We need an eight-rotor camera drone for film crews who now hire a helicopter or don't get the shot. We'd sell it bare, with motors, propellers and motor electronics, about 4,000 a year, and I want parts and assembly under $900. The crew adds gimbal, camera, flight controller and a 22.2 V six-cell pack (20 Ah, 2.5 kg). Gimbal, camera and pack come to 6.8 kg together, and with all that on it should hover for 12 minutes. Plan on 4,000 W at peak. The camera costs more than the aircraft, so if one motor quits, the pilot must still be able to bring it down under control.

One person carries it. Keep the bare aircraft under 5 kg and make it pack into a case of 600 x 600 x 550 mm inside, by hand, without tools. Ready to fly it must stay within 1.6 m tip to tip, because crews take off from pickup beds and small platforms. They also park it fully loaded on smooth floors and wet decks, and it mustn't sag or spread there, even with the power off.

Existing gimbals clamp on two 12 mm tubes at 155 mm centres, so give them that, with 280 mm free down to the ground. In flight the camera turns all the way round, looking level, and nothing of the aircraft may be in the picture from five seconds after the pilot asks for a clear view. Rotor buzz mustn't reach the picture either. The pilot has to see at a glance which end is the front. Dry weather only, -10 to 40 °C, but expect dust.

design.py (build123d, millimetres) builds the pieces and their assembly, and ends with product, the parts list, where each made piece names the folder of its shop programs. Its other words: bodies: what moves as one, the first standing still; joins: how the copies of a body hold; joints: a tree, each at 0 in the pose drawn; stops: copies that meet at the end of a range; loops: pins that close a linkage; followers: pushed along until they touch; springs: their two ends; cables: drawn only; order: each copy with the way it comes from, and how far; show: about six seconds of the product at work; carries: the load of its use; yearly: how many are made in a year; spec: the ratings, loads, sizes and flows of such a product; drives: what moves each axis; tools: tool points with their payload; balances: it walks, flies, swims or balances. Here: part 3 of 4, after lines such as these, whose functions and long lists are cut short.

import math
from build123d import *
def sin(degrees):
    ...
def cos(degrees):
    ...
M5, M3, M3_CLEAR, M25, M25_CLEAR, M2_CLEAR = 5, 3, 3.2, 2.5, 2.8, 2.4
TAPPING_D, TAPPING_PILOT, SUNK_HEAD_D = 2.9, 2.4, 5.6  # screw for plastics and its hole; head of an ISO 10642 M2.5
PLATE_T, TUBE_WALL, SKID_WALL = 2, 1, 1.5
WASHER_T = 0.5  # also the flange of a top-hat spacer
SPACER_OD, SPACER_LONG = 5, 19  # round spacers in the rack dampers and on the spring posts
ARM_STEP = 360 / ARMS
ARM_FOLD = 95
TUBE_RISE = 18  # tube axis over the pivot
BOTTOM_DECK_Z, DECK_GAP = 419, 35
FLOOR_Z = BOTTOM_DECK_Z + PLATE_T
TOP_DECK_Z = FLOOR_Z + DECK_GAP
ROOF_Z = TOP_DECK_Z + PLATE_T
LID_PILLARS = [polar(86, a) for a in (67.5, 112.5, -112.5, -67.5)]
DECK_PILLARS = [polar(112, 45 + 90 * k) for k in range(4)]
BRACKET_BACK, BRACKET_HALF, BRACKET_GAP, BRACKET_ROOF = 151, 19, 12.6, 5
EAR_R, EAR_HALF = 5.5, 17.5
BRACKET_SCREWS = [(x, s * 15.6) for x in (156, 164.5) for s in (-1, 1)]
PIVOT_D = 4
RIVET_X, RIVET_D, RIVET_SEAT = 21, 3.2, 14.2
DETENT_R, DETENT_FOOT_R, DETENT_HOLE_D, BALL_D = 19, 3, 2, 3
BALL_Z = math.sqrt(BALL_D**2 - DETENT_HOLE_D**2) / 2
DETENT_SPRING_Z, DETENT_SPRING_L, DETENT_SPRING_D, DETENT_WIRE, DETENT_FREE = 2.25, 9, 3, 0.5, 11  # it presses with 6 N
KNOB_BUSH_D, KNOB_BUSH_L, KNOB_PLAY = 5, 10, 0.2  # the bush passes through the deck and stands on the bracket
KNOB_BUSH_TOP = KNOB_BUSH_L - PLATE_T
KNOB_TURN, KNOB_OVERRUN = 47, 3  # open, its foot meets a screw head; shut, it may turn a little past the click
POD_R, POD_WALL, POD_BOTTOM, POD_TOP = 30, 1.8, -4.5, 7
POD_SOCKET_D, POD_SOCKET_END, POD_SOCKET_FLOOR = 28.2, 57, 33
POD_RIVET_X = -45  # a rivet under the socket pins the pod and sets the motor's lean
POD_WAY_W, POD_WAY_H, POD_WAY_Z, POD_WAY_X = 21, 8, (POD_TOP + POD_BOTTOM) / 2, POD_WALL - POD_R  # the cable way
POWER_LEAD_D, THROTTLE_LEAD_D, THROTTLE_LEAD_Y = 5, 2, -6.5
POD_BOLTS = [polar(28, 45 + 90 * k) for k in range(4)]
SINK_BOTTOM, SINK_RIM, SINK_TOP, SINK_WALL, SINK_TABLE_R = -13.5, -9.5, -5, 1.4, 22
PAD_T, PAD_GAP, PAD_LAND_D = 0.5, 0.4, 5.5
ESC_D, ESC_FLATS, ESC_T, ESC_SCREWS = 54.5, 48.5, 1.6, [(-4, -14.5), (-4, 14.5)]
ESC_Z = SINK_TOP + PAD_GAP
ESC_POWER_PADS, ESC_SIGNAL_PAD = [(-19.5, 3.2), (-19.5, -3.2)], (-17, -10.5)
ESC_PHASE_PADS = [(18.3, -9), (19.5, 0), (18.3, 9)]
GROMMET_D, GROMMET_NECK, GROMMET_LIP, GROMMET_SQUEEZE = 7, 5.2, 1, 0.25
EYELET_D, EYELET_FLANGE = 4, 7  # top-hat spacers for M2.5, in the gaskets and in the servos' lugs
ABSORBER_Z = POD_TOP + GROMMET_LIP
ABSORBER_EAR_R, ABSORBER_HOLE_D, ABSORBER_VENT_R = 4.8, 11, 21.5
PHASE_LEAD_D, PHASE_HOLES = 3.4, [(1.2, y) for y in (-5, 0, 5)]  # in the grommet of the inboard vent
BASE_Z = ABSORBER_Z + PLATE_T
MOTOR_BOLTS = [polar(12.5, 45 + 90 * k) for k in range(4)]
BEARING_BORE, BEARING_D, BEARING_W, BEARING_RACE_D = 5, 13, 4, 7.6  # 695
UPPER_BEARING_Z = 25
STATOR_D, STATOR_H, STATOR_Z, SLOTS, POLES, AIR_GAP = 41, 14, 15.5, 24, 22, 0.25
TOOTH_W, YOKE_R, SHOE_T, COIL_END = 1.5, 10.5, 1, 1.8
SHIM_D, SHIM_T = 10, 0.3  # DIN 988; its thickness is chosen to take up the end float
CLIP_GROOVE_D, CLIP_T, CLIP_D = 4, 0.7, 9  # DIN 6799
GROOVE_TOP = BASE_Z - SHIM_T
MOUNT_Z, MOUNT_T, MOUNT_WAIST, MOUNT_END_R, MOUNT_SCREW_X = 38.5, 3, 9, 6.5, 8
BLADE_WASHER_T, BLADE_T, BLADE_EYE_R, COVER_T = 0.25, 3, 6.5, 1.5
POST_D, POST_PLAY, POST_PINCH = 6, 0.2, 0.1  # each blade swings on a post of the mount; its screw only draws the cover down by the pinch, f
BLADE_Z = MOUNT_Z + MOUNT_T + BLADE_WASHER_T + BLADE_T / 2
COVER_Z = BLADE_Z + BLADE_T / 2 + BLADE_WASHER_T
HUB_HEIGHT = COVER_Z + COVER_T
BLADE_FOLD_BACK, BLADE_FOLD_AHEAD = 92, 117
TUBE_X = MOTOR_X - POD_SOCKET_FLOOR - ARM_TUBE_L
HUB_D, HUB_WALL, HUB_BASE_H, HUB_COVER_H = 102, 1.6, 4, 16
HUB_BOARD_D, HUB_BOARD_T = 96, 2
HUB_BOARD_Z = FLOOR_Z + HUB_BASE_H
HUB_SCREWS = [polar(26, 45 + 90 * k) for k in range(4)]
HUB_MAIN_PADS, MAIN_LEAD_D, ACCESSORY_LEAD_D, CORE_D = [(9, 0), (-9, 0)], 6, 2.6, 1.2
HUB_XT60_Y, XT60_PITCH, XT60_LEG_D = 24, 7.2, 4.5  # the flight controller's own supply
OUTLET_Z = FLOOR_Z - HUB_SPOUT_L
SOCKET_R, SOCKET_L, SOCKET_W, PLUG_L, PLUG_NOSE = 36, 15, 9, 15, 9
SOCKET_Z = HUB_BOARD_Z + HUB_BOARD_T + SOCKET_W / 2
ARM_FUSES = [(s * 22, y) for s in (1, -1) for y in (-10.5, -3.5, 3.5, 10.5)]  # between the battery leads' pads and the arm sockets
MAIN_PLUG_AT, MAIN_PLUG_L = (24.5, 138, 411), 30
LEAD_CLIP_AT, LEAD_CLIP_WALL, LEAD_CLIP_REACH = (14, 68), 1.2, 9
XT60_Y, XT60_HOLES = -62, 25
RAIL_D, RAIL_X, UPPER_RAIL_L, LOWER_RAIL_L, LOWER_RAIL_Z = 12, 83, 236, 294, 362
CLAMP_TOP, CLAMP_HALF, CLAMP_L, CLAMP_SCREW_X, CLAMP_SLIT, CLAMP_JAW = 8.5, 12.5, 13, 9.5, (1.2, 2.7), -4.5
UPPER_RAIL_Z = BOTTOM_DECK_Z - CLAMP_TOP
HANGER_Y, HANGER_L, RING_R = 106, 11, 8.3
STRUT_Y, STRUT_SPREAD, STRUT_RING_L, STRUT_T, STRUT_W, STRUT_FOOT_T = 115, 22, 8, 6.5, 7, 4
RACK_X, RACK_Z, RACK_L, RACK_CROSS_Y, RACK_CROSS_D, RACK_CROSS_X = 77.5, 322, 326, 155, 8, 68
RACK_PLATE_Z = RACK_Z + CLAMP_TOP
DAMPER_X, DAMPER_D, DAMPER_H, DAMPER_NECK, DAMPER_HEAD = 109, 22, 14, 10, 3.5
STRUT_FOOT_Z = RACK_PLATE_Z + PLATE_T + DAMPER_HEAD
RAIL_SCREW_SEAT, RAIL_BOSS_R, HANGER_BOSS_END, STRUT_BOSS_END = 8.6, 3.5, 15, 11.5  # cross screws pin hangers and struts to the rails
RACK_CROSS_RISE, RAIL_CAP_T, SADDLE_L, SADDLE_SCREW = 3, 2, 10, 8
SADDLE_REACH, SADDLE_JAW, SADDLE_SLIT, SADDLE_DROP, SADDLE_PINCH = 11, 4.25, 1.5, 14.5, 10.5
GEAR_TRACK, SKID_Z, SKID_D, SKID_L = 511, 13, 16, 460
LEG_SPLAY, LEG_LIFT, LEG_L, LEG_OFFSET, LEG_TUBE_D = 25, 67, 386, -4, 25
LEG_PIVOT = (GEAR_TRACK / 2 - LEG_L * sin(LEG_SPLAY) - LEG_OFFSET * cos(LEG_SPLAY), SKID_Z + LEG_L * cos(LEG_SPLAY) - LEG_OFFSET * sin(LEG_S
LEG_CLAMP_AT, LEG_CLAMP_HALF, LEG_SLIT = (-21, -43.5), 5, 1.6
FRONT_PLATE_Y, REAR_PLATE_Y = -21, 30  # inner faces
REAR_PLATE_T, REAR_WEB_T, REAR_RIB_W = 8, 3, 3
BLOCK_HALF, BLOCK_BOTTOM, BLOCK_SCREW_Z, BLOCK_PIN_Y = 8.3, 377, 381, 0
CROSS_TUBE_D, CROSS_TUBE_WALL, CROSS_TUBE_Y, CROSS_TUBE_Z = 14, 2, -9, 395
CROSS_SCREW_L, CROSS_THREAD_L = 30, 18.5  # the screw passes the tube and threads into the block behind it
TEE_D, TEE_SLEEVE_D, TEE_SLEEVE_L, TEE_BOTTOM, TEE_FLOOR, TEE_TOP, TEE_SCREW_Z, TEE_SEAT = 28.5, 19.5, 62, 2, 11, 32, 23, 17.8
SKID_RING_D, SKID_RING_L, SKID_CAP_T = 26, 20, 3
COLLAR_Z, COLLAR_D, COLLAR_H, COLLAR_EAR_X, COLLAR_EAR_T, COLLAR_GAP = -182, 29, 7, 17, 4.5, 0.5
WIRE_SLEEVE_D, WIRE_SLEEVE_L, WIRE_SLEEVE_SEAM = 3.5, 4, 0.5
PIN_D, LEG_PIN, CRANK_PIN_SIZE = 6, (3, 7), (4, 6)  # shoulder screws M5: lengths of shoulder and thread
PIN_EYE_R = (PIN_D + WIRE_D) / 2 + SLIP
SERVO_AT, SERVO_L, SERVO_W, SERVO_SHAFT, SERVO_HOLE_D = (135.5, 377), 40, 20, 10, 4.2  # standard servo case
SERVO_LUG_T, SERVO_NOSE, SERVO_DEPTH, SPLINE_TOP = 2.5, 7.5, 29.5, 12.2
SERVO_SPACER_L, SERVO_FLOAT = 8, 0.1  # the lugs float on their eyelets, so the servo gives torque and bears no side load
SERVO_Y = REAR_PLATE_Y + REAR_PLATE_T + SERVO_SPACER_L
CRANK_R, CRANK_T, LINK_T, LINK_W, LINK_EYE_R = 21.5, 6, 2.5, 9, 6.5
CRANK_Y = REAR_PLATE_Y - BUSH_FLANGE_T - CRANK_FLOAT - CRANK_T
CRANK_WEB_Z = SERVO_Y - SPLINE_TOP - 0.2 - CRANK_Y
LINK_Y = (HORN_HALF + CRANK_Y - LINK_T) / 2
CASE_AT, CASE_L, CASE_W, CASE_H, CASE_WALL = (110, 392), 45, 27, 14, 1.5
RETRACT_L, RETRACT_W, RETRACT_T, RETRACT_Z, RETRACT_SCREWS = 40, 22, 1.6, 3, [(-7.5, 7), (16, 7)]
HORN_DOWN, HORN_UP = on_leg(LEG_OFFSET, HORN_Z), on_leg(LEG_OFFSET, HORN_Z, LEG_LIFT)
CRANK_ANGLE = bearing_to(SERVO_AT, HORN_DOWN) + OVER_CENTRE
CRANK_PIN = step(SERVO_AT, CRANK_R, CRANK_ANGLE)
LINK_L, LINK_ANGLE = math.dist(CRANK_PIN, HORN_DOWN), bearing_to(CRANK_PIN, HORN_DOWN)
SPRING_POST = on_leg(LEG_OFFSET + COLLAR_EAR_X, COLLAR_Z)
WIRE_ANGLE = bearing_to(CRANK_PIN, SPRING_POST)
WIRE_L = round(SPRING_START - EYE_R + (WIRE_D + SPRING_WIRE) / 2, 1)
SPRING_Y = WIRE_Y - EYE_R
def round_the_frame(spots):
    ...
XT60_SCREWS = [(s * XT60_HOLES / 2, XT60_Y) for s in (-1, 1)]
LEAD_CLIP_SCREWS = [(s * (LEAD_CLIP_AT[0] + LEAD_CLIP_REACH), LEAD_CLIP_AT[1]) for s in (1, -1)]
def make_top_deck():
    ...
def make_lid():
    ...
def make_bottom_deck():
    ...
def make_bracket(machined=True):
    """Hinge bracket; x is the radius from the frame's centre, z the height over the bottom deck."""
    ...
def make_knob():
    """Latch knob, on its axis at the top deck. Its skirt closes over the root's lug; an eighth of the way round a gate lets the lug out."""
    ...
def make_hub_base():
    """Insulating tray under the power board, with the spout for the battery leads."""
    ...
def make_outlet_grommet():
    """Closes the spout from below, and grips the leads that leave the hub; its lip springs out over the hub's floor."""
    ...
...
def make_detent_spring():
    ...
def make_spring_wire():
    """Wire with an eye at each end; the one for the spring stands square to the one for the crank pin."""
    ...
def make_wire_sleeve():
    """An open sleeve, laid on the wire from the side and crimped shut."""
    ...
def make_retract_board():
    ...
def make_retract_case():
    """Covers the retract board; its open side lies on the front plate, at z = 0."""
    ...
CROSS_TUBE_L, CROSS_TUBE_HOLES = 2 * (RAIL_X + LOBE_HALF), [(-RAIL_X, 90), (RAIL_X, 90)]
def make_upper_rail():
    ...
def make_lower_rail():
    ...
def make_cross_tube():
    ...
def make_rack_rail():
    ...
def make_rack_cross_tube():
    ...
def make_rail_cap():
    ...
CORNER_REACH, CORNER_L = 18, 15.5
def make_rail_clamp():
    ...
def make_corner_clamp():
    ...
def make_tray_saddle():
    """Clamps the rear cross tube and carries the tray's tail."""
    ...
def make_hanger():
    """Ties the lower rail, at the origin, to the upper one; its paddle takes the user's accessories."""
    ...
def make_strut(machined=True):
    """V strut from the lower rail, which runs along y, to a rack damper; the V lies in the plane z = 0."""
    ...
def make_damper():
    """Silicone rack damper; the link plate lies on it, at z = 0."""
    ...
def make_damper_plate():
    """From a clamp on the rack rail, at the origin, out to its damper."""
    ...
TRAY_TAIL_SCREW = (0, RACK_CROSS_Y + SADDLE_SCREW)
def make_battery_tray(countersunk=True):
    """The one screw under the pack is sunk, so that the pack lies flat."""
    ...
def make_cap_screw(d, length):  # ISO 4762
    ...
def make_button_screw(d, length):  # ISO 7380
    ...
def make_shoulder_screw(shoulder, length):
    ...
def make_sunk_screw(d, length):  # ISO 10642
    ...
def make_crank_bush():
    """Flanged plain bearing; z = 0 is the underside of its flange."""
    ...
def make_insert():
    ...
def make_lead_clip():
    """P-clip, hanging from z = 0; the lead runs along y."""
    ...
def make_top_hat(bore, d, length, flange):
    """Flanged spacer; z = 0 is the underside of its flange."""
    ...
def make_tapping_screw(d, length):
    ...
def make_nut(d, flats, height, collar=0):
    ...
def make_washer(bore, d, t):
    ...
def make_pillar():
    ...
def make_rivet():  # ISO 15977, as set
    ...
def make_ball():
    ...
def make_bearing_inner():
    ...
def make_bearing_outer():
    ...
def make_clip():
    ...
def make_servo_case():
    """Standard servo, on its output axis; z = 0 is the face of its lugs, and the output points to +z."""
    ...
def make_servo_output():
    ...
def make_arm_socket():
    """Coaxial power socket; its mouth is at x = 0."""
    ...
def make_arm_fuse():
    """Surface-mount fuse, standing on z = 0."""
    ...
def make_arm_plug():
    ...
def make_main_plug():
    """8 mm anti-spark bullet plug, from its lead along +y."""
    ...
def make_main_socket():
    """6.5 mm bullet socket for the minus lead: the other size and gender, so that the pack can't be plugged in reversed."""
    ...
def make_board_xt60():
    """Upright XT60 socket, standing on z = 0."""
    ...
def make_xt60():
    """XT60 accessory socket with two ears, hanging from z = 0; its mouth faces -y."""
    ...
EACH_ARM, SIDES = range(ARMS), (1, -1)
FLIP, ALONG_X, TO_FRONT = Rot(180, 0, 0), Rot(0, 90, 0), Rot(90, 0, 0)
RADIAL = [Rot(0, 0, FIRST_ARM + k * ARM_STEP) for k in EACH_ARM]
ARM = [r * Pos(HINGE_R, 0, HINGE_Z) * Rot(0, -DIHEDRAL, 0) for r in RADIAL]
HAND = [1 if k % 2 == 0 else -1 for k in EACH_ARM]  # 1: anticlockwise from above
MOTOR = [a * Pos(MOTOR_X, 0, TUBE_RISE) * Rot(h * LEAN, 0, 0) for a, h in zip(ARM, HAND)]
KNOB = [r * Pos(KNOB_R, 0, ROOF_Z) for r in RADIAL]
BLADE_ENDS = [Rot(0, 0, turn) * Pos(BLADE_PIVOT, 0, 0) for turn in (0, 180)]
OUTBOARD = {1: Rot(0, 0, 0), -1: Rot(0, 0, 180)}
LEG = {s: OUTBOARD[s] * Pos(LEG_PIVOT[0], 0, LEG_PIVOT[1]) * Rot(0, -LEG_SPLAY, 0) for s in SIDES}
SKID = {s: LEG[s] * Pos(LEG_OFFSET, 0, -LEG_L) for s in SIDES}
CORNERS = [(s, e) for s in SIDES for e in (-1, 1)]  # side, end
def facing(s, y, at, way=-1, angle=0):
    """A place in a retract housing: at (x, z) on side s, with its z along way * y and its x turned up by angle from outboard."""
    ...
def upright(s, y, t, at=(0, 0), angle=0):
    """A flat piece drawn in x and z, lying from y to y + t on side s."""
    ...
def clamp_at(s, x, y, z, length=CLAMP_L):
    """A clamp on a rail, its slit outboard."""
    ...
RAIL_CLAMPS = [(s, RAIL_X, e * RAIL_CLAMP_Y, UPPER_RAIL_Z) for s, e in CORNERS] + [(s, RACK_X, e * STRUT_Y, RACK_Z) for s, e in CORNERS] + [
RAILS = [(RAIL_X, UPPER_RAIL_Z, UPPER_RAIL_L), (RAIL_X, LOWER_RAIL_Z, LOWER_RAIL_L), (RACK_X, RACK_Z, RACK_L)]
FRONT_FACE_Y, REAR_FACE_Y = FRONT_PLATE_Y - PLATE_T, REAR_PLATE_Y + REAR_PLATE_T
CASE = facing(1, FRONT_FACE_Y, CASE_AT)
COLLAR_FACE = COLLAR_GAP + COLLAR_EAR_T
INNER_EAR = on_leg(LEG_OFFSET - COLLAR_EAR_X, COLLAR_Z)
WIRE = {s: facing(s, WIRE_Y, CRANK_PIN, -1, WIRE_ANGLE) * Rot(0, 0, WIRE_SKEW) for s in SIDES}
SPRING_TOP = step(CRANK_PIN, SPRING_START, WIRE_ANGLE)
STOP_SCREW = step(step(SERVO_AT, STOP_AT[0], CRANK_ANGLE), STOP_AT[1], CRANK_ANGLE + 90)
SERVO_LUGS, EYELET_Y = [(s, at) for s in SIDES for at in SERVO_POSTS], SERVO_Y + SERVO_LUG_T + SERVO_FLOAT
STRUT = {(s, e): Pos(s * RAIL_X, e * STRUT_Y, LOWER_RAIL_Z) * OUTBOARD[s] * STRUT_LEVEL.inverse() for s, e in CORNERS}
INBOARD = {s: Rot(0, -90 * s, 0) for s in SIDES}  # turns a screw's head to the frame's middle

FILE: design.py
DAMPERS = [(s * DAMPER_X, e * STRUT_Y) for s, e in CORNERS]
DAMPER_FOOT_Z = STRUT_FOOT_Z - SPACER_LONG

if __name__ == "__main__":
    bracket, knob, root, pod, cover = make_bracket(), make_knob(), make_root(), make_pod(), make_propeller_cover()
    m3x5, m3x6, m3x8, m3x14 = (make_button_screw(M3, length) for length in (5, 6, 8, 14))
    m3x8_cap, m3_nut, m3_washer = make_cap_screw(M3, 8), make_nut(M3, 5.5, 2.4, 1.6), make_washer(3.2, 7, WASHER_T)
    nylon_washer, spacer, rivet = make_washer(POST_D + POST_PLAY, 12, BLADE_WASHER_T), make_washer(3.2, SPACER_OD, SPACER_LONG), make_rivet()

    def copies(piece, places):
        return [place * piece for place in places]

    def on_motors(piece, *places):
        return copies(piece, [m * p for m in MOTOR for p in places or [Pos(0, 0, 0)]])

    def spots(points, z, turn=Rot(0, 0, 0)):
        return [Pos(x, y, z) * turn for x, y in points]

    assembly = Compound(children=[
        Pos(0, 0, BOTTOM_DECK_Z) * make_bottom_deck(),  # Bottom deck-1
        Pos(0, 0, TOP_DECK_Z) * make_top_deck(),  # Top deck-1
        Pos(0, 0, ROOF_Z) * make_lid(),  # Lid-1
        *copies(bracket, [r * Pos(0, 0, FLOOR_Z) for r in RADIAL]),  # Hinge bracket
        *copies(make_pillar(), spots(LID_PILLARS + DECK_PILLARS, FLOOR_Z)),  # Pillar
        *copies(m3x6, spots(round_the_frame(BRACKET_SCREWS) + LID_PILLARS + DECK_PILLARS, BOTTOM_DECK_Z, FLIP)),  # Bottom deck screw
        *copies(m3x6, spots(round_the_frame(BRACKET_SCREWS) + DECK_PILLARS, ROOF_Z)),  # Top deck screw
        *copies(m3x8, spots(LID_PILLARS, ROOF_Z + PLATE_T)),  # Lid screw
        *copies(knob, KNOB),  # Latch knob
        *copies(make_top_hat(3.2, KNOB_BUSH_D, KNOB_BUSH_L, 6.5), [k * Pos(0, 0, KNOB_BUSH_TOP) for k in KNOB]),  # Knob bush
        *copies(m3x14, [k * Pos(0, 0, KNOB_BUSH_TOP + WASHER_T) for k in KNOB]),  # Knob screw
        *copies(make_ball(), [k * Pos(-DETENT_R, 0, BALL_Z) for k in KNOB]),  # Detent ball
        *copies(make_detent_spring(), [k * Pos(-DETENT_R, 0, DETENT_SPRING_Z) for k in KNOB]),  # Detent spring
        Pos(0, 0, FLOOR_Z) * make_hub_base(),  # Hub base-1
        Pos(0, 0, OUTLET_Z) * make_outlet_grommet(),  # Outlet grommet-1

        Pos(0, 0, HUB_BOARD_Z) * make_hub_board(),  # Hub board-1
        Pos(0, 0, HUB_BOARD_Z) * make_hub_cover(),  # Hub cover-1
        *copies(make_tapping_screw(TAPPING_D, 16), spots(HUB_SCREWS, BOTTOM_DECK_Z, FLIP)),  # Hub screw
        *copies(make_arm_socket(), [r * Pos(SOCKET_R + SOCKET_L, 0, SOCKET_Z) for r in RADIAL]),  # Arm socket
        *copies(make_arm_plug(), [r * Pos(SOCKET_R + SOCKET_L, 0, SOCKET_Z) for r in RADIAL]),  # Arm plug
        Pos(0, HUB_XT60_Y, HUB_BOARD_Z + HUB_BOARD_T) * make_board_xt60(),  # Controller socket-1
        *copies(make_arm_fuse(), spots(ARM_FUSES, HUB_BOARD_Z + HUB_BOARD_T)),  # Arm fuse
        Pos(*MAIN_PLUG_AT) * make_main_plug(),  # Red battery plug-1
        Pos(-MAIN_PLUG_AT[0], *MAIN_PLUG_AT[1:]) * make_main_socket(),  # Black battery plug-1
        *copies(make_lead_clip(), [Pos(s * LEAD_CLIP_AT[0], LEAD_CLIP_AT[1], BOTTOM_DECK_Z) * OUTBOARD[s] for s in SIDES]),  # Lead clip
        *copies(make_button_screw(M3, 10), spots(LEAD_CLIP_SCREWS, BOTTOM_DECK_Z - 2 * LEAD_CLIP_WALL, FLIP)),  # Lead clip screw
        *copies(m3_nut, spots(LEAD_CLIP_SCREWS, FLOOR_Z)),  # Lead clip nut
        Pos(0, XT60_Y, BOTTOM_DECK_Z) * make_xt60(),  # Accessory socket-1
        *copies(m3x6, spots(XT60_SCREWS, FLOOR_Z)),  # Accessory screw
        *copies(make_cap_screw(PIVOT_D, 35), [a * Pos(0, -EAR_HALF, 0) * TO_FRONT for a in ARM]),  # Pivot screw
        *copies(root, ARM[:2]),  # Red root
        *copies(root, ARM[2:]),  # Black root
        *copies(make_arm_tube(), [a * Pos(TUBE_X, 0, TUBE_RISE) * ALONG_X * OUTBOARD[h] for a, h in zip(ARM, HAND)]),  # Arm tube
        *copies(rivet, [a * Pos(RIVET_X, s * RIVET_SEAT, TUBE_RISE) * Rot(-90 * s, 0, 0) for a in ARM for s in SIDES]),  # Rivet
        *copies(pod, MOTOR[:2]),  # Red pod
        *copies(pod, MOTOR[2:]),  # Black pod
        *on_motors(rivet, Pos(POD_RIVET_X, 0, -RIVET_SEAT) * FLIP),  # Pod rivet
        *on_motors(make_insert(), *spots(POD_BOLTS, POD_TOP), *spots(POD_BOLTS, POD_BOTTOM, FLIP)),  # Pod insert
        *on_motors(make_lead_grip(), Pos(POD_WAY_X, 0, POD_WAY_Z) * ALONG_X),  # Lead grip
        *on_motors(make_heat_sink()),  # Heat sink
        *on_motors(make_lens(), Pos(0, 0, SINK_TOP - SINK_WALL)),  # Lens
        *on_motors(make_thermal_pad(), Pos(0, 0, ESC_Z - PAD_T)),  # Thermal pad
        *on_motors(make_speed_controller(), Pos(0, 0, ESC_Z)),  # Speed controller
        *on_motors(make_button_screw(M25, 6), *spots(ESC_SCREWS, ESC_Z + ESC_T)),  # Controller screw
        *on_motors(make_button_screw(M25, 14), *spots(POD_BOLTS, SINK_BOTTOM, FLIP)),  # Sink screw
        *on_motors(make_grommet(), *spots(POD_BOLTS, POD_TOP)),  # Absorber gasket
        *on_motors(make_absorber_plate(), Pos(0, 0, ABSORBER_Z)),  # Absorber plate
        *on_motors(make_phase_grommet(), Pos(-ABSORBER_VENT_R, 0, ABSORBER_Z)),  # Phase grommet
        *on_motors(make_top_hat(2.7, EYELET_D, PLATE_T + 2 * GROMMET_LIP, EYELET_FLANGE), *spots(POD_BOLTS, BASE_Z + GROMMET_LIP)),  # Absorber eyelet
        *on_motors(make_cap_screw(M25, 10), *spots(POD_BOLTS, BASE_Z + GROMMET_LIP + WASHER_T)),  # Absorber screw
        *on_motors(m3x5, *spots(MOTOR_BOLTS, ABSORBER_Z, FLIP)),  # Motor screw
        *on_motors(make_motor_base()),  # Motor base
        *on_motors(make_stator_core()),  # Stator core
        *on_motors(make_winding()),  # Winding
        *on_motors(make_bearing_outer(), Pos(0, 0, BASE_Z), Pos(0, 0, UPPER_BEARING_Z)),  # Bearing outer ring
        *on_motors(make_bearing_inner(), Pos(0, 0, BASE_Z), Pos(0, 0, UPPER_BEARING_Z)),  # Bearing inner ring
        *on_motors(make_bearing_spacer(), Pos(0, 0, BASE_Z + BEARING_W)),  # Bearing spacer
        *on_motors(make_shaft()),  # Motor shaft
        *on_motors(make_washer(BEARING_BORE + 0.05, SHIM_D, SHIM_T), Pos(0, 0, GROOVE_TOP)),  # Shaft shim
        *on_motors(make_clip(), Pos(0, 0, GROOVE_TOP - CLIP_T)),  # Shaft clip
        *on_motors(make_bell_cap()),  # Bell cap
        *on_motors(make_rotor_can()),  # Rotor can
        *on_motors(make_magnets()),  # Magnet ring
        *on_motors(make_fan()),  # Fan
        *on_motors(make_propeller_mount(), Pos(0, 0, MOUNT_Z)),  # Propeller mount
        *on_motors(m3x8_cap, *spots([(MOUNT_SCREW_X, 0), (-MOUNT_SCREW_X, 0)], MOUNT_Z + MOUNT_T)),  # Mount screw
        *on_motors(nylon_washer, *[end * Pos(0, 0, z) for z in (MOUNT_Z + MOUNT_T, COVER_Z - BLADE_WASHER_T) for end in BLADE_ENDS]),  # Blade washer
        *copies(make_blade_ccw(), [m * end * Pos(0, 0, BLADE_Z) for m in MOTOR[0::2] for end in BLADE_ENDS]),  # Blade CCW
        *copies(make_blade_cw(), [m * end * Pos(0, 0, BLADE_Z) for m in MOTOR[1::2] for end in BLADE_ENDS]),  # Blade CW
        *copies(cover, [m * Pos(0, 0, COVER_Z) for m in MOTOR[:2]]),  # Red propeller cover
        *copies(cover, [m * Pos(0, 0, COVER_Z) for m in MOTOR[2:]]),  # Black propeller cover
        *on_motors(m3x8, *[end * Pos(0, 0, HUB_HEIGHT) for end in BLADE_ENDS]),  # Blade screw
        *copies(make_upper_rail(), [upright(s, -UPPER_RAIL_L / 2, UPPER_RAIL_L, RAIL_EYES[0]) for s in SIDES]),  # Upper rail
        *copies(make_lower_rail(), [upright(s, -LOWER_RAIL_L / 2, LOWER_RAIL_L, RAIL_EYES[1]) for s in SIDES]),  # Lower rail
        *copies(make_rack_rail(), [facing(s, RACK_L / 2, (RACK_X, RACK_Z)) for s in SIDES]),  # Rack rail
        *copies(make_rail_cap(), [facing(s, e * length / 2, (x, z), e) for x, z, length in RAILS for s, e in CORNERS]),  # Rail cap
        *copies(make_rail_clamp(), [clamp_at(*c) for c in RAIL_CLAMPS]),  # Rail clamp
        *copies(m3x14, [Pos(s * (x + CLAMP_SCREW_X), y, z + CLAMP_TOP + PLATE_T) for s, x, y, z in RAIL_CLAMPS]),  # Clamp screw
        *copies(m3x8, [Pos(s * (x - CLAMP_SCREW_X), y, z + CLAMP_TOP + PLATE_T) for s, x, y, z in RAIL_CLAMPS]),  # Clamp seat screw
        *copies(make_hanger(), [upright(s, e * HANGER_Y, 0, (RAIL_X, LOWER_RAIL_Z)) for s, e in CORNERS]),  # Hanger
        *copies(make_tapping_screw(TAPPING_D, 22), [Pos(s * (x - RAIL_SCREW_SEAT), e * HANGER_Y, z) * INBOARD[s] for s, e in CORNERS for x, z in RAIL_EYES]),  # Hanger screw
        *copies(make_strut(), STRUT.values()),  # Rack strut
        *copies(make_button_screw(M3, 20), [place * Pos(0, e * STRUT_SPREAD, RAIL_SCREW_SEAT) for place in STRUT.values() for e in (-1, 1)]),  # Strut screw
        *copies(make_damper(), spots(DAMPERS, RACK_PLATE_Z)),  # Rack damper
        *copies(spacer, spots(DAMPERS, DAMPER_FOOT_Z)),  # Damper spacer
        *copies(make_damper_plate(), [Pos(s * RACK_X, e * STRUT_Y, RACK_PLATE_Z) * OUTBOARD[s] for s, e in CORNERS]),  # Damper plate
        *copies(make_cap_screw(M3, 30), spots(DAMPERS, STRUT_FOOT_Z + STRUT_FOOT_T)),  # Damper screw
        *copies(make_washer(3.2, 20, 1), spots(DAMPERS, DAMPER_FOOT_Z - 1)),  # Damper washer
        *copies(m3_nut, spots(DAMPERS, DAMPER_FOOT_Z - 1, FLIP)),  # Damper nut
        *copies(make_corner_clamp(), [clamp_at(s, RACK_X, e * RACK_CROSS_Y, RACK_Z, CORNER_L) for s, e in CORNERS]),  # Corner clamp
        *copies(make_button_screw(M3, 12), [Pos(s * (RACK_X + CLAMP_SCREW_X), e * RACK_CROSS_Y, RACK_PLATE_Z) for s, e in CORNERS]),  # Corner screw
        *copies(make_rack_cross_tube(), [Pos(-RACK_CROSS_X, e * RACK_CROSS_Y, RACK_Z + RACK_CROSS_RISE) * ALONG_X for e in (-1, 1)]),  # Rack cross tube
        Pos(-SADDLE_L / 2, RACK_CROSS_Y, RACK_Z + RACK_CROSS_RISE) * Rot(90, 90, 0) * make_tray_saddle(),  # Tray saddle-1
        Pos(*TRAY_TAIL_SCREW, RACK_PLATE_Z + PLATE_T) * make_sunk_screw(M25, 8),  # Tray screw-1
        facing(1, RACK_CROSS_Y + SADDLE_JAW, (0, RACK_Z + RACK_CROSS_RISE - SADDLE_PINCH), 1) * m3x8,  # Saddle screw-1
        Pos(0, 0, RACK_PLATE_Z) * make_battery_tray(),  # Battery tray-1
        Pos(-CROSS_TUBE_L / 2, CROSS_TUBE_Y, CROSS_TUBE_Z) * ALONG_X * make_cross_tube(),  # Cross tube-1
        *copies(make_housing_block(), [Pos(s * RAIL_X, REAR_PLATE_Y, UPPER_RAIL_Z) * TO_FRONT for s in SIDES]),  # Housing block
        *copies(make_cap_screw(M3, 22), [Pos(s * (RAIL_X - BLOCK_HALF), BLOCK_PIN_Y, UPPER_RAIL_Z) * INBOARD[s] for s in SIDES]),  # Block screw
        *copies(m3_nut, [Pos(s * (RAIL_X + BLOCK_HALF), BLOCK_PIN_Y, UPPER_RAIL_Z) * INBOARD[-s] for s in SIDES]),  # Block nut
        *copies(make_front_plate(), [upright(s, FRONT_FACE_Y, PLATE_T) for s in SIDES]),  # Front plate
        *copies(make_rear_plate(), [upright(s, REAR_PLATE_Y + REAR_PLATE_T / 2, 0) for s in SIDES]),  # Rear plate
        *copies(m3x8, [facing(s, FRONT_FACE_Y, at) for s in SIDES for at in HOUSING_SCREWS[:2]]),  # Housing screw
        *copies(make_cap_screw(M3, CROSS_SCREW_L), [facing(s, FRONT_FACE_Y, HOUSING_SCREWS[2]) for s in SIDES]),  # Cross tube screw
        *copies(m3x14, [facing(s, REAR_FACE_Y, at, 1) for s in SIDES for at in HOUSING_SCREWS]),  # Rear plate screw
        *copies(make_crank_bush(), [facing(s, REAR_PLATE_Y, SERVO_AT) for s in SIDES]),  # Crank bush
        *copies(make_pivot_sleeve(), [facing(s, FRONT_PLATE_Y, LEG_PIVOT, 1) for s in SIDES]),  # Pivot sleeve
        *copies(make_servo_case(), [facing(s, SERVO_Y, SERVO_AT) for s in SIDES]),  # Servo case
        *copies(make_servo_output(), [facing(s, SERVO_Y, SERVO_AT, -1, CRANK_ANGLE) for s in SIDES]),  # Servo output
        *copies(make_top_hat(2.7, EYELET_D, SERVO_LUG_T + SERVO_FLOAT, EYELET_FLANGE), [facing(s, EYELET_Y, at, 1) for s, at in SERVO_LUGS]),  # Servo eyelet
        *copies(make_cap_screw(M25, 16), [facing(s, EYELET_Y + WASHER_T, at, 1) for s, at in SERVO_LUGS]),  # Servo screw
        *copies(make_washer(2.7, SPACER_OD + 1, SERVO_SPACER_L), [facing(s, REAR_FACE_Y, at, 1) for s, at in SERVO_LUGS]),  # Servo spacer
        *copies(make_crank(), [facing(s, CRANK_Y, SERVO_AT, 1, CRANK_ANGLE) for s in SIDES]),  # Crank
        *copies(make_cap_screw(M3, CRANK_T), [facing(s, CRANK_Y, STOP_SCREW) for s in SIDES]),  # Stop screw
        *copies(m3_washer, [facing(s, CRANK_Y + CRANK_WEB_Z, SERVO_AT) for s in SIDES]),  # Crank washer
        *copies(m3x6, [facing(s, CRANK_Y + CRANK_WEB_Z - WASHER_T, SERVO_AT) for s in SIDES]),  # Crank screw
        *copies(make_link(), [facing(s, LINK_Y + LINK_T, CRANK_PIN, -1, LINK_ANGLE) for s in SIDES]),  # Link
        *copies(make_shoulder_screw(*CRANK_PIN_SIZE), [facing(s, CRANK_Y - CRANK_PIN_SIZE[0], CRANK_PIN) for s in SIDES]),  # Crank pin
        *copies(make_shoulder_screw(*LEG_PIN), [facing(s, CRANK_Y, HORN_DOWN, 1) for s in SIDES]),  # Leg pin
        *copies(make_leg_socket(), LEG.values()),  # Leg socket
        *copies(make_cap_screw(M3, 10), [LEG[s] * Pos(LEG_CLAMP_AT[0], -LEG_CLAMP_HALF, LEG_CLAMP_AT[1]) * TO_FRONT for s in SIDES]),  # Leg clamp screw
        *copies(make_leg_tube(), [SKID[s] * Pos(0, 0, TEE_FLOOR) for s in SIDES]),  # Leg tube
        *copies(make_tee(), SKID.values()),  # Skid tee
        *copies(make_button_screw(M25, 8), [SKID[s] * Pos(0, e * TEE_SEAT, TEE_SCREW_Z) * Rot(-90 * e, 0, 0) for s, e in CORNERS]),  # Tee screw
        *copies(make_skid_tube(), [SKID[s] * Pos(0, SKID_TUBE_L / 2, 0) * TO_FRONT for s in SIDES]),  # Skid tube
        *copies(make_skid_damper(), [facing(s, e * (SKID_TUBE_L / 2 - SKID_RING_L), (GEAR_TRACK / 2, SKID_Z), e) for s, e in CORNERS]),  # Skid damper
        *copies(make_skid_cap(), [facing(s, e * SKID_TUBE_L / 2, (GEAR_TRACK / 2, SKID_Z), e) for s, e in CORNERS]),  # Skid cap
        *copies(make_collar_half(), [LEG[s] * Pos(LEG_OFFSET, 0, COLLAR_Z) * OUTBOARD[-s * e] for s, e in CORNERS]),  # Collar half
        *copies(spacer, [facing(s, COLLAR_FACE, SPRING_POST, 1) for s in SIDES]),  # Spring post
        *copies(m3_washer, [facing(s, COLLAR_FACE + SPACER_LONG, SPRING_POST, 1) for s in SIDES]),  # Post washer
        *copies(make_cap_screw(M3, 35), [facing(s, COLLAR_FACE + SPACER_LONG + WASHER_T, SPRING_POST, 1) for s in SIDES]),  # Post screw
        *copies(m3x14, [facing(s, COLLAR_FACE, INNER_EAR, 1) for s in SIDES]),  # Collar screw
        *copies(m3_nut, [facing(s, -COLLAR_FACE, at, -1, LEG_SPLAY + 90) for s in SIDES for at in (SPRING_POST, INNER_EAR)]),  # Collar nut
        *copies(make_spring_wire(), WIRE.values()),  # Spring wire
        *copies(make_wire_sleeve(), [place * Pos(WIRE_L - 2 * WIRE_SLEEVE_L, -PIN_EYE_R, 0) * ALONG_X for place in WIRE.values()]),  # Wire sleeve
        *copies(make_leg_spring(), [facing(s, SPRING_Y, SPRING_TOP, -1, WIRE_ANGLE) * ALONG_X * Rot(0, 0, 90) for s in SIDES]),  # Leg spring
        CASE * Pos(0, 0, RETRACT_Z) * make_retract_board(),  # Retract board-1
        CASE * make_retract_case(),  # Retract case-1
        *copies(make_washer(2.2, 5, RETRACT_Z), [CASE * p for p in spots(RETRACT_SCREWS, 0)]),  # Board washer
        *copies(make_cap_screw(2, 20), [CASE * p for p in spots(RETRACT_SCREWS, CASE_H)]),  # Case screw
        *copies(make_nut(2, 4, 1.6, 0.6), [CASE * p for p in spots(RETRACT_SCREWS, -PLATE_T, FLIP)]),  # Case nut
    ])


# ---------------------------------------------------------------- product
def named(piece, *numbers):
    return [f"{piece}-{n}" for n in numbers]


def share(piece, k, each=1):
    """The copies of a piece that belong to arm, side or corner k."""
    return named(piece, *range(k * each + 1, (k + 1) * each + 1))


def one(piece, k):
    return f"{piece}-{k + 1}"


def every(piece, count):
    return share(piece, 0, count)


def coloured(piece, k):
    return f"Red {piece}-{k + 1}" if k < 2 else f"Black {piece}-{k - 1}"


def blades(k):
    return share("Blade CCW" if HAND[k] > 0 else "Blade CW", k // 2, 2)


def point(place, x=0, y=0, z=0):
    return [round(v, 3) for v in (place * Pos(x, y, z)).position]


def way(place, x=0, y=0, z=0):
    return [round(v, 6) for v in ((place * Pos(x, y, z)).position - place.position).normalized()]


def put(copies, direction=None, travel=0):
    entry = {"put": copies if isinstance(copies, list) else [copies]}
    return {**entry, "from": list(direction), "travel": travel} if direction else entry


def group(name, *steps):
    return {"group": name, "steps": list(steps)}


def made(folder, material, finish, **more):
    return {"folder": folder, "material": material, "finish": finish, **more}


def bought(name, finish="blackened steel", **more):
    return {"bought": name, "finish": finish, **more}


def thread(d, start, end, male=False):
    return {"male": male, "d": d, "pitch": {2.5: 0.45, 3: 0.5, 4: 0.7, 5: 0.8}[d], "from": list(start), "to": list(end)}


CARBON = "phenolic laminate"
NYLON, CASTING, PROFILE = "PA6-GF30", "aluminium A380", "aluminium 6063-T6"
PLATE_LOOK, TUBE_LOOK, BLACK, RED, BLADE_LOOK = "#333333 plastic", "#24211e plastic", "#1c1b1a plastic", "#d42a20 plastic", "#3c3e44 plastic"
BLACK_METAL, ANODISED, BLACK_RUBBER, STEEL = "#1b1b1d paint", "#1b1b1d anodised", "black rubber", "stainless steel"
STATOR, SERVO = "wound stator 4114, 24 slots, 400 rpm/V, 22.2 V 500 W", "standard servo 6 V 2.5 N m, metal gears, two ball bearings, 25T spline"

# Every screw that ends in metal without a lock nut is set with thread locker
PIECES = {
    "Bottom deck": made("bottom_deck", CARBON, PLATE_LOOK),
    "Top deck": made("top_deck", CARBON, PLATE_LOOK),
    "Lid": made("lid", CARBON, PLATE_LOOK),
    "Hinge bracket": made("hinge_bracket", CASTING, BLACK_METAL),
    "Latch knob": made("latch_knob", NYLON, RED),
    "Detent spring": made("detent_spring", "stainless steel 304", STEEL),
    "Hub base": made("hub_base", "PC-ABS V0", BLACK),
    "Outlet grommet": made("outlet_grommet", "silicone", BLACK_RUBBER),
    "Hub board": made("hub_board", "FR4", "black plastic"),
    "Hub cover": made("hub_cover", "PC-ABS V0", PLATE_LOOK),
    "Red root": made("arm_root", NYLON, RED),
    "Black root": made("arm_root", NYLON, BLACK),
    "Arm tube": made("arm_tube", CARBON, TUBE_LOOK),
    "Red pod": made("motor_pod", NYLON, RED),
    "Black pod": made("motor_pod", NYLON, BLACK),
    "Lead grip": made("lead_grip", "silicone", BLACK_RUBBER),
    "Heat sink": made("heat_sink", CASTING, BLACK_METAL),
    "Lens": made("lens", "PC", "clear"),
    "Thermal pad": made("thermal_pad", "silicone", "grey rubber"),
    "Speed controller": made("speed_controller", "FR4", "green plastic"),
    "Absorber gasket": made("absorber_gasket", "silicone", BLACK_RUBBER),
    "Absorber plate": made("absorber_plate", CARBON, TUBE_LOOK),
    "Phase grommet": made("phase_grommet", "silicone", BLACK_RUBBER),
    "Motor base": made("motor_base", CASTING, BLACK_METAL),
    "Bearing spacer": made("bearing_spacer", "aluminium 6061-T6", "aluminium"),
    "Motor shaft": made("motor_shaft", "stainless steel 420", STEEL),
    "Bell cap": made("bell_cap", CASTING, BLACK_METAL),
    "Rotor can": made("rotor_can", "mild steel S235", "#15161c paint"),
    "Fan": made("fan", NYLON, BLACK),
    "Propeller mount": made("propeller_mount", CASTING, BLACK_METAL),
    "Blade CCW": made("blade_ccw", NYLON, BLADE_LOOK),
    "Blade CW": made("blade_cw", NYLON, BLADE_LOOK),
    "Red propeller cover": made("propeller_cover", NYLON, RED),
    "Black propeller cover": made("propeller_cover", NYLON, BLACK),
    "Upper rail": made("upper_rail", CARBON, TUBE_LOOK),
    "Lower rail": made("lower_rail", CARBON, TUBE_LOOK),
    "Rack rail": made("rack_rail", CARBON, TUBE_LOOK),
    "Cross tube": made("cross_tube", "aluminium 7075-T6", ANODISED),
    "Rack cross tube": made("rack_cross_tube", CARBON, TUBE_LOOK),
    "Rail cap": made("rail_cap", "silicone", BLACK_RUBBER),
    "Rail clamp": made("rail_clamp", PROFILE, ANODISED),
    "Corner clamp": made("corner_clamp", PROFILE, ANODISED),
    "Tray saddle": made("tray_saddle", PROFILE, ANODISED),
    "Hanger": made("hanger", NYLON, BLACK),
    "Rack strut": made("rack_strut", CASTING, BLACK_METAL),
    "Rack damper": made("rack_damper", "silicone", BLACK_RUBBER),
    "Damper plate": made("damper_plate", CARBON, TUBE_LOOK),
    "Battery tray": made("battery_tray", CARBON, PLATE_LOOK),
    "Housing block": made("housing_block", PROFILE, ANODISED),
    "Front plate": made("front_plate", CARBON, TUBE_LOOK),
    "Rear plate": made("rear_plate", CASTING, BLACK_METAL),
    "Pivot sleeve": made("pivot_sleeve", "brass C360", "brass"),
    "Crank": made("crank", CASTING, BLACK_METAL),
    "Link": made("link", "aluminium 6061-T6", ANODISED),
    "Leg socket": made("leg_socket", CASTING, BLACK_METAL),
    "Leg tube": made("leg_tube", "aluminium 6061-T6", ANODISED),
    "Skid tee": made("skid_tee", NYLON, BLACK),
    "Skid tube": made("skid_tube", CARBON, TUBE_LOOK),
    "Skid damper": made("skid_damper", "silicone", BLACK_RUBBER),
    "Skid cap": made("skid_cap", "silicone", BLACK_RUBBER),
    "Collar half": made("collar_half", NYLON, BLACK),
    "Spring wire": made("spring_wire", "stainless steel 304", STEEL),
    "Leg spring": made("leg_spring", "stainless steel 304", STEEL),
    "Retract board": made("retract_board", "FR4", "green plastic"),
    "Retract case": made("retract_case", "ABS", BLACK),
    "Stator core": bought(STATOR, "steel", material="electrical steel M270-35A", grams=60),
    "Winding": bought(STATOR, "copper", material="copper", grams=34),
    "Magnet ring": bought("neodymium magnet ring 44 x 41.5 x 14, 22 poles", "nickel", grams=15.5),
    "Bearing outer ring": bought("BEARING 695", "steel"),
    "Bearing inner ring": bought("BEARING 695", "steel"),
    "Shaft clip": bought("DIN6799 4"),
    "Servo case": bought(SERVO, "aluminium", grams=62),
    "Servo output": bought(SERVO, "steel", grams=1.6, threads=[thread(M3, (0, 0, SPLINE_TOP), (0, 0, SPLINE_TOP - 7))]),
    "Arm socket": bought("coaxial power socket 6 mm, 40 A, for boards", BLACK, grams=2.5),
    "Arm plug": bought("coaxial power plug 6 mm, 40 A", BLACK, grams=2.5),
    "Arm fuse": bought("surface-mount fuse 60 A, 32 V DC", "white plastic", grams=0.5),
    "Red battery plug": bought("anti-spark bullet plug 8 mm, 200 A", RED, grams=12),
    "Black battery plug": bought("bullet socket 6.5 mm, 200 A", BLACK, grams=8),
    "Lead clip": bought("nylon P-clip for 6 mm cable, M3", BLACK, material="PA6"),
    "Controller socket": bought("XT60 socket, 30 A, upright, for boards", "yellow plastic", grams=4),

    "Accessory socket": bought("XT60 socket, 30 A, in a screw-down holder with two M3 nuts", "yellow plastic", grams=6, threads=[thread(M3, (x, 0, 0), (x, 0, -4)) for x in (-XT60_HOLES / 2, XT60_HOLES / 2)]),
    "Pillar": bought("round spacer 6 x 35, M3 through", BLACK_METAL, material="aluminium 6061-T6", threads=[thread(M3, (0, 0, 0), (0, 0, DECK_GAP))]),
    **{name: bought("blind rivet ISO 15977 3.2 x 6", "aluminium", material="aluminium 5052-H32", set=True) for name in ("Rivet", "Pod rivet")},
    "Pod insert": bought("INSERT M2.5x5.7", "brass"),
    "Detent ball": bought("BALL 3", "steel"),
    **{name: bought(f"low-head shoulder screw {PIN_D} x {shoulder}, M5 x {length}, class 12.9", material="alloy steel 42CrMo4", threads=[thread(M5, (0, 0, -shoulder), (0, 0, -shoulder - length), True)])
       for name, (shoulder, length) in (("Crank pin", CRANK_PIN_SIZE), ("Leg pin", LEG_PIN))},
    "Crank bush": bought("flanged plain bearing ISO 3547 12 x 14 x 9, bronze-backed PTFE", "bronze", material="phosphor bronze"),
    "Servo spacer": bought("round spacer 6 x 8, for M2.5", BLACK_METAL, material="aluminium 6061-T6"),
    "Wire sleeve": bought("open crimp sleeve for 1 mm wire", BLACK_METAL, material="aluminium 5052-H32"),
    **{name: bought("round spacer 5 x 19, for M3", BLACK_METAL, material="aluminium 6061-T6") for name in ("Damper spacer", "Spring post")},
    "Knob bush": bought("flanged spacer 5 x 10, for M3", STEEL, material="stainless steel 304"),
    "Absorber eyelet": bought("flanged spacer 4 x 4, for M2.5", BLACK_METAL, material="aluminium 6061-T6"),
    "Servo eyelet": bought("flanged spacer 4 x 2.6, for M2.5", "brass", material="brass C360"),
    "Shaft shim": bought("shim washer DIN 988 5 x 10 x 0.3", "steel", material="mild steel S235"),
    **{name: bought("ISO7380 M3x6") for name in ("Bottom deck screw", "Top deck screw", "Accessory screw", "Crank screw")},
    **{name: bought("ISO7380 M3x8") for name in ("Lid screw", "Saddle screw", "Clamp seat screw", "Housing screw")},
    **{name: bought("ISO7380 M3x14") for name in ("Clamp screw", "Collar screw", "Knob screw", "Rear plate screw")},
    **{name: bought("ISO10511 M3") for name in ("Damper nut", "Collar nut", "Block nut", "Lead clip nut")},
    "Controller screw": bought("ISO7380 M2.5x6"),
    "Tee screw": bought("ISO7380 M2.5x8"),
    "Stop screw": bought("ISO4762 M3x6"),
    "Post screw": bought("ISO4762 M3x35"),
    "Case nut": bought("ISO10511 M2"),
    "Blade screw": bought("ISO7380 M3x8", STEEL),
    "Pivot screw": bought("ISO4762 M4x35", STEEL),
    "Motor screw": bought("ISO7380 M3x5"),
    "Corner screw": bought("ISO7380 M3x12"),
    "Sink screw": bought("ISO7380 M2.5x14", STEEL),
    "Absorber screw": bought("ISO4762 M2.5x10"),
    "Servo screw": bought("ISO4762 M2.5x16"),
    "Mount screw": bought("ISO4762 M3x8"),
    "Leg clamp screw": bought("ISO4762 M3x10"),
    **{name: bought("ISO4762 M3x30") for name in ("Damper screw", "Cross tube screw")},
    "Hub screw": bought("TAPPING 2.9x16"),
    "Case screw": bought("ISO4762 M2x20"),
    "Hanger screw": bought("TAPPING 2.9x22"),
    "Strut screw": bought("ISO7380 M3x20"),
    "Block screw": bought("ISO4762 M3x22"),
    "Lead clip screw": bought("ISO7380 M3x10"),
    "Tray screw": bought("ISO10642 M2.5x8"),
    "Blade washer": bought("nylon shim washer 6.2 x 12 x 0.25", "white plastic", material="PA6"),
    "Board washer": bought("nylon spacer 5 x 3, for M2", "white plastic", material="PA6"),
    **{name: bought("ISO7089 M3") for name in ("Crank washer", "Post washer")},
    "Damper washer": bought("wide washer 3.2 x 20 x 1", material="aluminium 5052-H32"),
}

ABOVE, BELOW, FRONT, REAR = (0, 0, 1), (0, 0, -1), (0, -1, 0), (0, 1, 0)
bodies, joins = {"frame": []}, [["Outlet grommet-1", "Hub base-1", "press"], ["Tray saddle-1", "Rack cross tube-2", "clamp"], ["Controller socket-1", "Hub board-1", "solder"]]
joints, stops, loops, followers, springs, drives, cables = [], [], [], [], [], [], []
arm_groups, arm_steps, latch_steps = [], [], []
SLEEVES = {"red": "#b3231c", "black": "#161616", "brown": "#4a2a1a", "orange": "#d9701e", "yellow": "#c9a227"}
CORES = [(-CORE_D, "brown"), (0, "red"), (CORE_D, "orange")]  # of a flat three-core lead: minus, plus, signal


def lead(d, colour, *through):
    cables.append({"d": d, "finish": f"{SLEEVES[colour]} plastic", "through": [list(t) for t in through]})


def via(body, place, at, heading):
    return body, point(place, *at), way(place, *heading)


def elbow(x, y, d, toward):
    """From the hub board down through the outlet grommet, then level toward the tail (1) or the nose (-1), bent at three diameters."""
    radius, face = 3 * d, OUTLET_Z - 1.5
    return [("frame", [x, y, HUB_BOARD_Z], BELOW), *[("frame", [x, y + toward * radius * (1 - cos(a)), face - radius * sin(a)], (0, toward * sin(a), -cos(a))) for a in (0, 45, 90)]]


def spare_turns(start):
    """Three loose turns in the arm's tube, 34 mm of spare lead; folding draws out 23 mm."""
    pitch, radius = 80, 7
    rise = pitch / (2 * math.pi * radius)
    return [((50 + pitch * k / 4, radius * cos(start + 90 * k), TUBE_RISE + radius * sin(start + 90 * k)), (rise, -sin(start + 90 * k), cos(start + 90 * k))) for k in range(13)]


# Electrics
# - Pack rail, 22.2 V from the user's six-cell pack, 76 A in hover and 180 A for seconds: red bullet plug and black bullet socket, 8 AWG leads held by two clips, hub board.
#   Pulling the red plug cuts every drive; the airframe has no stop button and no sensors of its own.
#   This rail has no fuse, which would drop the aircraft; the controllers watch its voltage, and the hub clamps its surges.
# - Each rotor, 22.5 A at peak: 60 A fuse and socket on the hub, coaxial 14 AWG lead through bracket, root and tube, 40 A speed controller, three 14 AWG phase wires, winding.
#   The controller limits its current by a shunt, and watches its own heat. The motors are sensorless and have no brake.
#   Each controller makes its own 12 V for the gates and 5 V for its processor and lamps.
#   The phase wires cross the pod, so the motor can be held 35 mm over it, turned half round, while they are soldered.
# - Flight controller (the user's): 22.2 V from the XT60 socket on the hub, through a 5 A fuse of its own. Its keyed and latched 12-way plug, with three returns,
#   brings the hub the throttles; a two-core lead takes each channel to its controller's optocoupler.
# - Servo rail, 6 V 5 A for two servos that stall at 2.5 A, made on the retract board from the pack rail: one three-core lead and one shunt for each leg servo, which is cut off after 0.5 s above 2 A.
#   Three cores from the hub bring the board its supply, 1.5 A at most, through a 2 A fuse, and the gear channel.
# - Accessories, 22.2 V: the XT60 socket under the bottom deck, through a 10 A fuse on the hub.
for k in EACH_ARM:
    m, a, r, n = MOTOR[k], ARM[k], RADIAL[k], k + 1
    arm, rotor, latch, detent = f"arm {n}", f"rotor {n}", f"latch {n}", f"detent {n}"
    up, down, out, back = way(m, z=1), way(m, z=-1), way(a, x=1), way(a, x=-1)
    root_k, pod_k, cover_k, tube_k = coloured("root", k), coloured("pod", k), coloured("propeller cover", k), one("Arm tube", k)
    sink, base, shaft, cap, can, core, plate = (one(p, k) for p in ("Heat sink", "Motor base", "Motor shaft", "Bell cap", "Rotor can", "Stator core", "Absorber plate"))
    outer, inner, washers, rivets = share("Bearing outer ring", k, 2), share("Bearing inner ring", k, 2), share("Blade washer", k, 4), [*share("Rivet", k, 2), one("Pod rivet", k)]
    inserts, grommet = share("Pod insert", k, 8), one("Phase grommet", k)
    bodies[arm] = [root_k, pod_k, tube_k, sink, base, core, plate, grommet, *rivets, *inserts, *outer, *share("Controller screw", k, 2),
                   *[one(p, k) for p in ("Lead grip", "Lens", "Thermal pad", "Speed controller", "Winding", "Bearing spacer")],
                   *[c for p in ("Sink screw", "Absorber gasket", "Absorber eyelet", "Absorber screw", "Motor screw") for c in share(p, k, 4)]]
    bodies[rotor] = [shaft, cap, can, cover_k, *inner, *washers, *share("Mount screw", k, 2), *share("Blade screw", k, 2), *[one(p, k) for p in ("Shaft shim", "Shaft clip", "Magnet ring", "Fan", "Propeller mount")]]
    bodies[latch], bodies[detent] = [one("Latch knob", k), one("Detent spring", k)], [one("Detent ball", k)]
    joins += [[tube_k, root_k, "glue"], [tube_k, pod_k, "glue"], [one("Lead grip", k), pod_k, "press"], [one("Lens", k), sink, "glue"], [core, base, "glue"], [can, cap, "glue"], [one("Magnet ring", k), can, "glue"], [shaft, cap, "press"],
              *[[c, base, "press"] for c in outer], *[[c, shaft, "press"] for c in inner],  # light transition fits, drawn at nominal size
              *[[c, tube_k, "stake"] for c in rivets],  # blind rivets, upset by their mandrels
              *[[c, pod_k, "press"] for c in inserts], [grommet, plate, "press"],
              [one("Arm socket", k), "Hub board-1", "solder"],
              [one("Arm fuse", k), "Hub board-1", "solder"],
              [one("Arm plug", k), one("Arm socket", k), "press"]]  # the socket's spring contacts grip the plug
    joints += [
        {"name": arm, "type": "hinge", "on": "frame", "moves": arm, "at": point(a), "axis": way(a, y=1), "range": [0, ARM_FOLD], "holds_by": [one("Latch knob", k), root_k],
         "after": {latch: KNOB_TURN, rotor: 90, f"blade {n}a": -90, f"blade {n}b": 90}},
        {"name": rotor, "type": "hinge", "on": arm, "moves": rotor, "at": point(m, z=BLADE_Z), "axis": way(m, z=HAND[k])},
        {"name": latch, "type": "hinge", "on": "frame", "moves": latch, "at": point(KNOB[k]), "axis": ABOVE, "range": [-KNOB_OVERRUN, KNOB_TURN], "holds_by": [one("Detent ball", k), "Top deck-1"]},
        {"name": detent, "type": "slide", "on": latch, "moves": detent, "at": point(KNOB[k], -DETENT_R, 0, BALL_Z), "axis": ABOVE, "range": [0, 0.5]}]
    for end, blade, letter, washer in zip(BLADE_ENDS, blades(k), "ab", washers):
        bodies[f"blade {n}{letter}"] = [blade]
        joints.append({"name": f"blade {n}{letter}", "type": "hinge", "on": rotor, "moves": f"blade {n}{letter}", "at": point(m * end, z=BLADE_Z), "axis": way(m, z=-HAND[k]), "range": [-BLADE_FOLD_AHEAD, BLADE_FOLD_BACK], "holds_by": [washer, blade]})
    stops += [{"joint": arm, "at": 0, "between": [root_k, one("Hinge bracket", k)]}, {"joint": arm, "at": ARM_FOLD, "between": [root_k, "Bottom deck-1"]},
              {"joint": latch, "at": -KNOB_OVERRUN, "between": [one("Latch knob", k), root_k]}]
    followers.append({"joint": detent, "between": [one("Detent ball", k), "Top deck-1"], "toward": -1})
    springs.append({"copy": one("Detent spring", k), "from": [detent, point(KNOB[k], -DETENT_R, 0, DETENT_SPRING_Z)], "to": [latch, point(KNOB[k], -DETENT_R, 0, DETENT_SPRING_Z + DETENT_SPRING_L)]})
    drives.append({"joint": rotor, "by": [core, one("Magnet ring", k)], "rated": 0.3, "peak": 0.5, "speed": 8880 * 6})

    board_top = ESC_Z + ESC_T
    through_grip = lambda y: [via(arm, m, (x, y, POD_WAY_Z), (1, 0, 0)) for x in (-POD_SOCKET_FLOOR - 1, POD_WAY_X + 1.5)]
    lead(POWER_LEAD_D, "red", via("frame", r, (SOCKET_R + SOCKET_L + PLUG_L, 0, SOCKET_Z), (1, 0, 0)), via("frame", r, (88, 7, 430), (1, 0.1, -0.15)), via("frame", r, (118, 5, 427), (1, -0.1, 0.2)),
         via("frame", r, (BRACKET_BACK + 3, 3, 440), (1, 0, 0.2)), via(arm, a, (8, 2.5, TUBE_RISE), (1, 0, 0)), *[via(arm, a, *turn) for turn in spare_turns(0)],
         *through_grip(0), via(arm, m, (ESC_POWER_PADS[0][0] - 2, 0, board_top + 3.2), (1, 0, -0.3)))
    lead(THROTTLE_LEAD_D, "brown", via("frame", r * Rot(0, 0, -ARM_STEP / 2), (HUB_D / 2 - 4, 0, HUB_BOARD_Z + HUB_BOARD_T + 3), (1, 0, 0)), via("frame", r, (72, -21, 429), (1, 0.3, 0)), via("frame", r, (118, -5, 426), (1, 0.1, 0.2)),
         via("frame", r, (BRACKET_BACK + 3, -4, 440), (1, 0, 0.2)), via(arm, a, (8, -4, TUBE_RISE), (1, 0, 0)), *[via(arm, a, *turn) for turn in spare_turns(180)],
         *through_grip(THROTTLE_LEAD_Y), via(arm, m, (*ESC_SIGNAL_PAD, board_top + 1), (1, -0.3, -0.5)))
    for (x, y), (u, v), colour in zip(ESC_PHASE_PADS, PHASE_HOLES, ("red", "black", "yellow")):
        u, bend = u - ABSORBER_VENT_R, 3 * PHASE_LEAD_D
        lead(PHASE_LEAD_D, colour, via(arm, m, (x, y, board_top + PHASE_LEAD_D / 2), (-1, 0, 0.2)), via(arm, m, (6, (y + v) / 2, BASE_Z - bend), (-1, (v - y) / 25, 0)),
             *[via(arm, m, (u + bend - bend * sin(turn), v, BASE_Z - bend * cos(turn)), (-cos(turn), 0, sin(turn))) for turn in (0, 45, 90)],
             via(arm, m, (u + 0.6, v, STATOR_Z - COIL_END), (0.33, 0, 1)))

    arm_groups += [
        group(f"bell {n}", put(cap), put(shaft, up, 34), put(can, down, 6), put(one("Magnet ring", k), down, 18)),
        group(f"absorber {n}", put(plate), put(grommet, up, 5), put(share("Absorber gasket", k, 4), up, 6), put(share("Absorber eyelet", k, 4), up, 6)),
        # No pressing force passes the balls: the shaft enters the upper bearing over a hollow anvil, which reaches its inner ring through the base's open bore.
        # A flat punch then takes the lower bearing home by both rings, with the base held by its flange and the shaft backed at its head
        group(f"power unit {n}", put(base), put([outer[1], inner[1]], down, 22), put([core, one("Winding", k)], up, 20), put(f"@bell {n}", up, 26), put(one("Bearing spacer", k), down, 18), put([outer[0], inner[0]], down, 8),
              put(one("Shaft shim", k), down, 4), put(one("Shaft clip", k), way(m, x=-1), 22), put(f"@absorber {n}", down, 6), put(share("Motor screw", k, 4), down, 8), put(one("Fan", k), up, 10),
              put(one("Propeller mount", k), up, 6), put(share("Mount screw", k, 2), up, 12), put(washers[:2], up, 6), put(blades(k), up, 16), put(washers[2:], up, 4), put(cover_k, up, 8), put(share("Blade screw", k, 2), up, 10)),
        group(f"controller {n}", put(sink), put(one("Lens", k), down, 10), put(one("Thermal pad", k), up, 4), put(one("Speed controller", k), up, 4), put(share("Controller screw", k, 2), up, 10)),
        group(f"pod {n}", put(pod_k), put(inserts[:4], up, 7), put(inserts[4:], down, 7)),
        group(f"whole arm {n}", put(tube_k), put(root_k, back, 35), put(rivets[0], way(a, y=1), 8), put(rivets[1], way(a, y=-1), 8), put(f"@pod {n}", out, 28), put(rivets[2], down, 8),
              put(one("Lead grip", k), way(m, x=1), 9), put(f"@controller {n}", down, 18), put(share("Sink screw", k, 4), down, 18), put(f"@power unit {n}", up, 14), put(share("Absorber screw", k, 4), up, 40))]
    arm_steps += [put(f"@whole arm {n}", way(r, x=1), 25), put(one("Pivot screw", k), way(a, y=-1), 38), put(one("Arm plug", k), way(r, x=1), 11)]
    latch_steps += [group(f"knob {n}", put(one("Latch knob", k)), put(one("Detent spring", k), BELOW, 13), put(one("Detent ball", k), BELOW, 5)), put(f"@knob {n}", ABOVE, 10), put(one("Knob bush", k), ABOVE, 22)]

gear_groups, hanger_steps, leg_steps = [], [], []
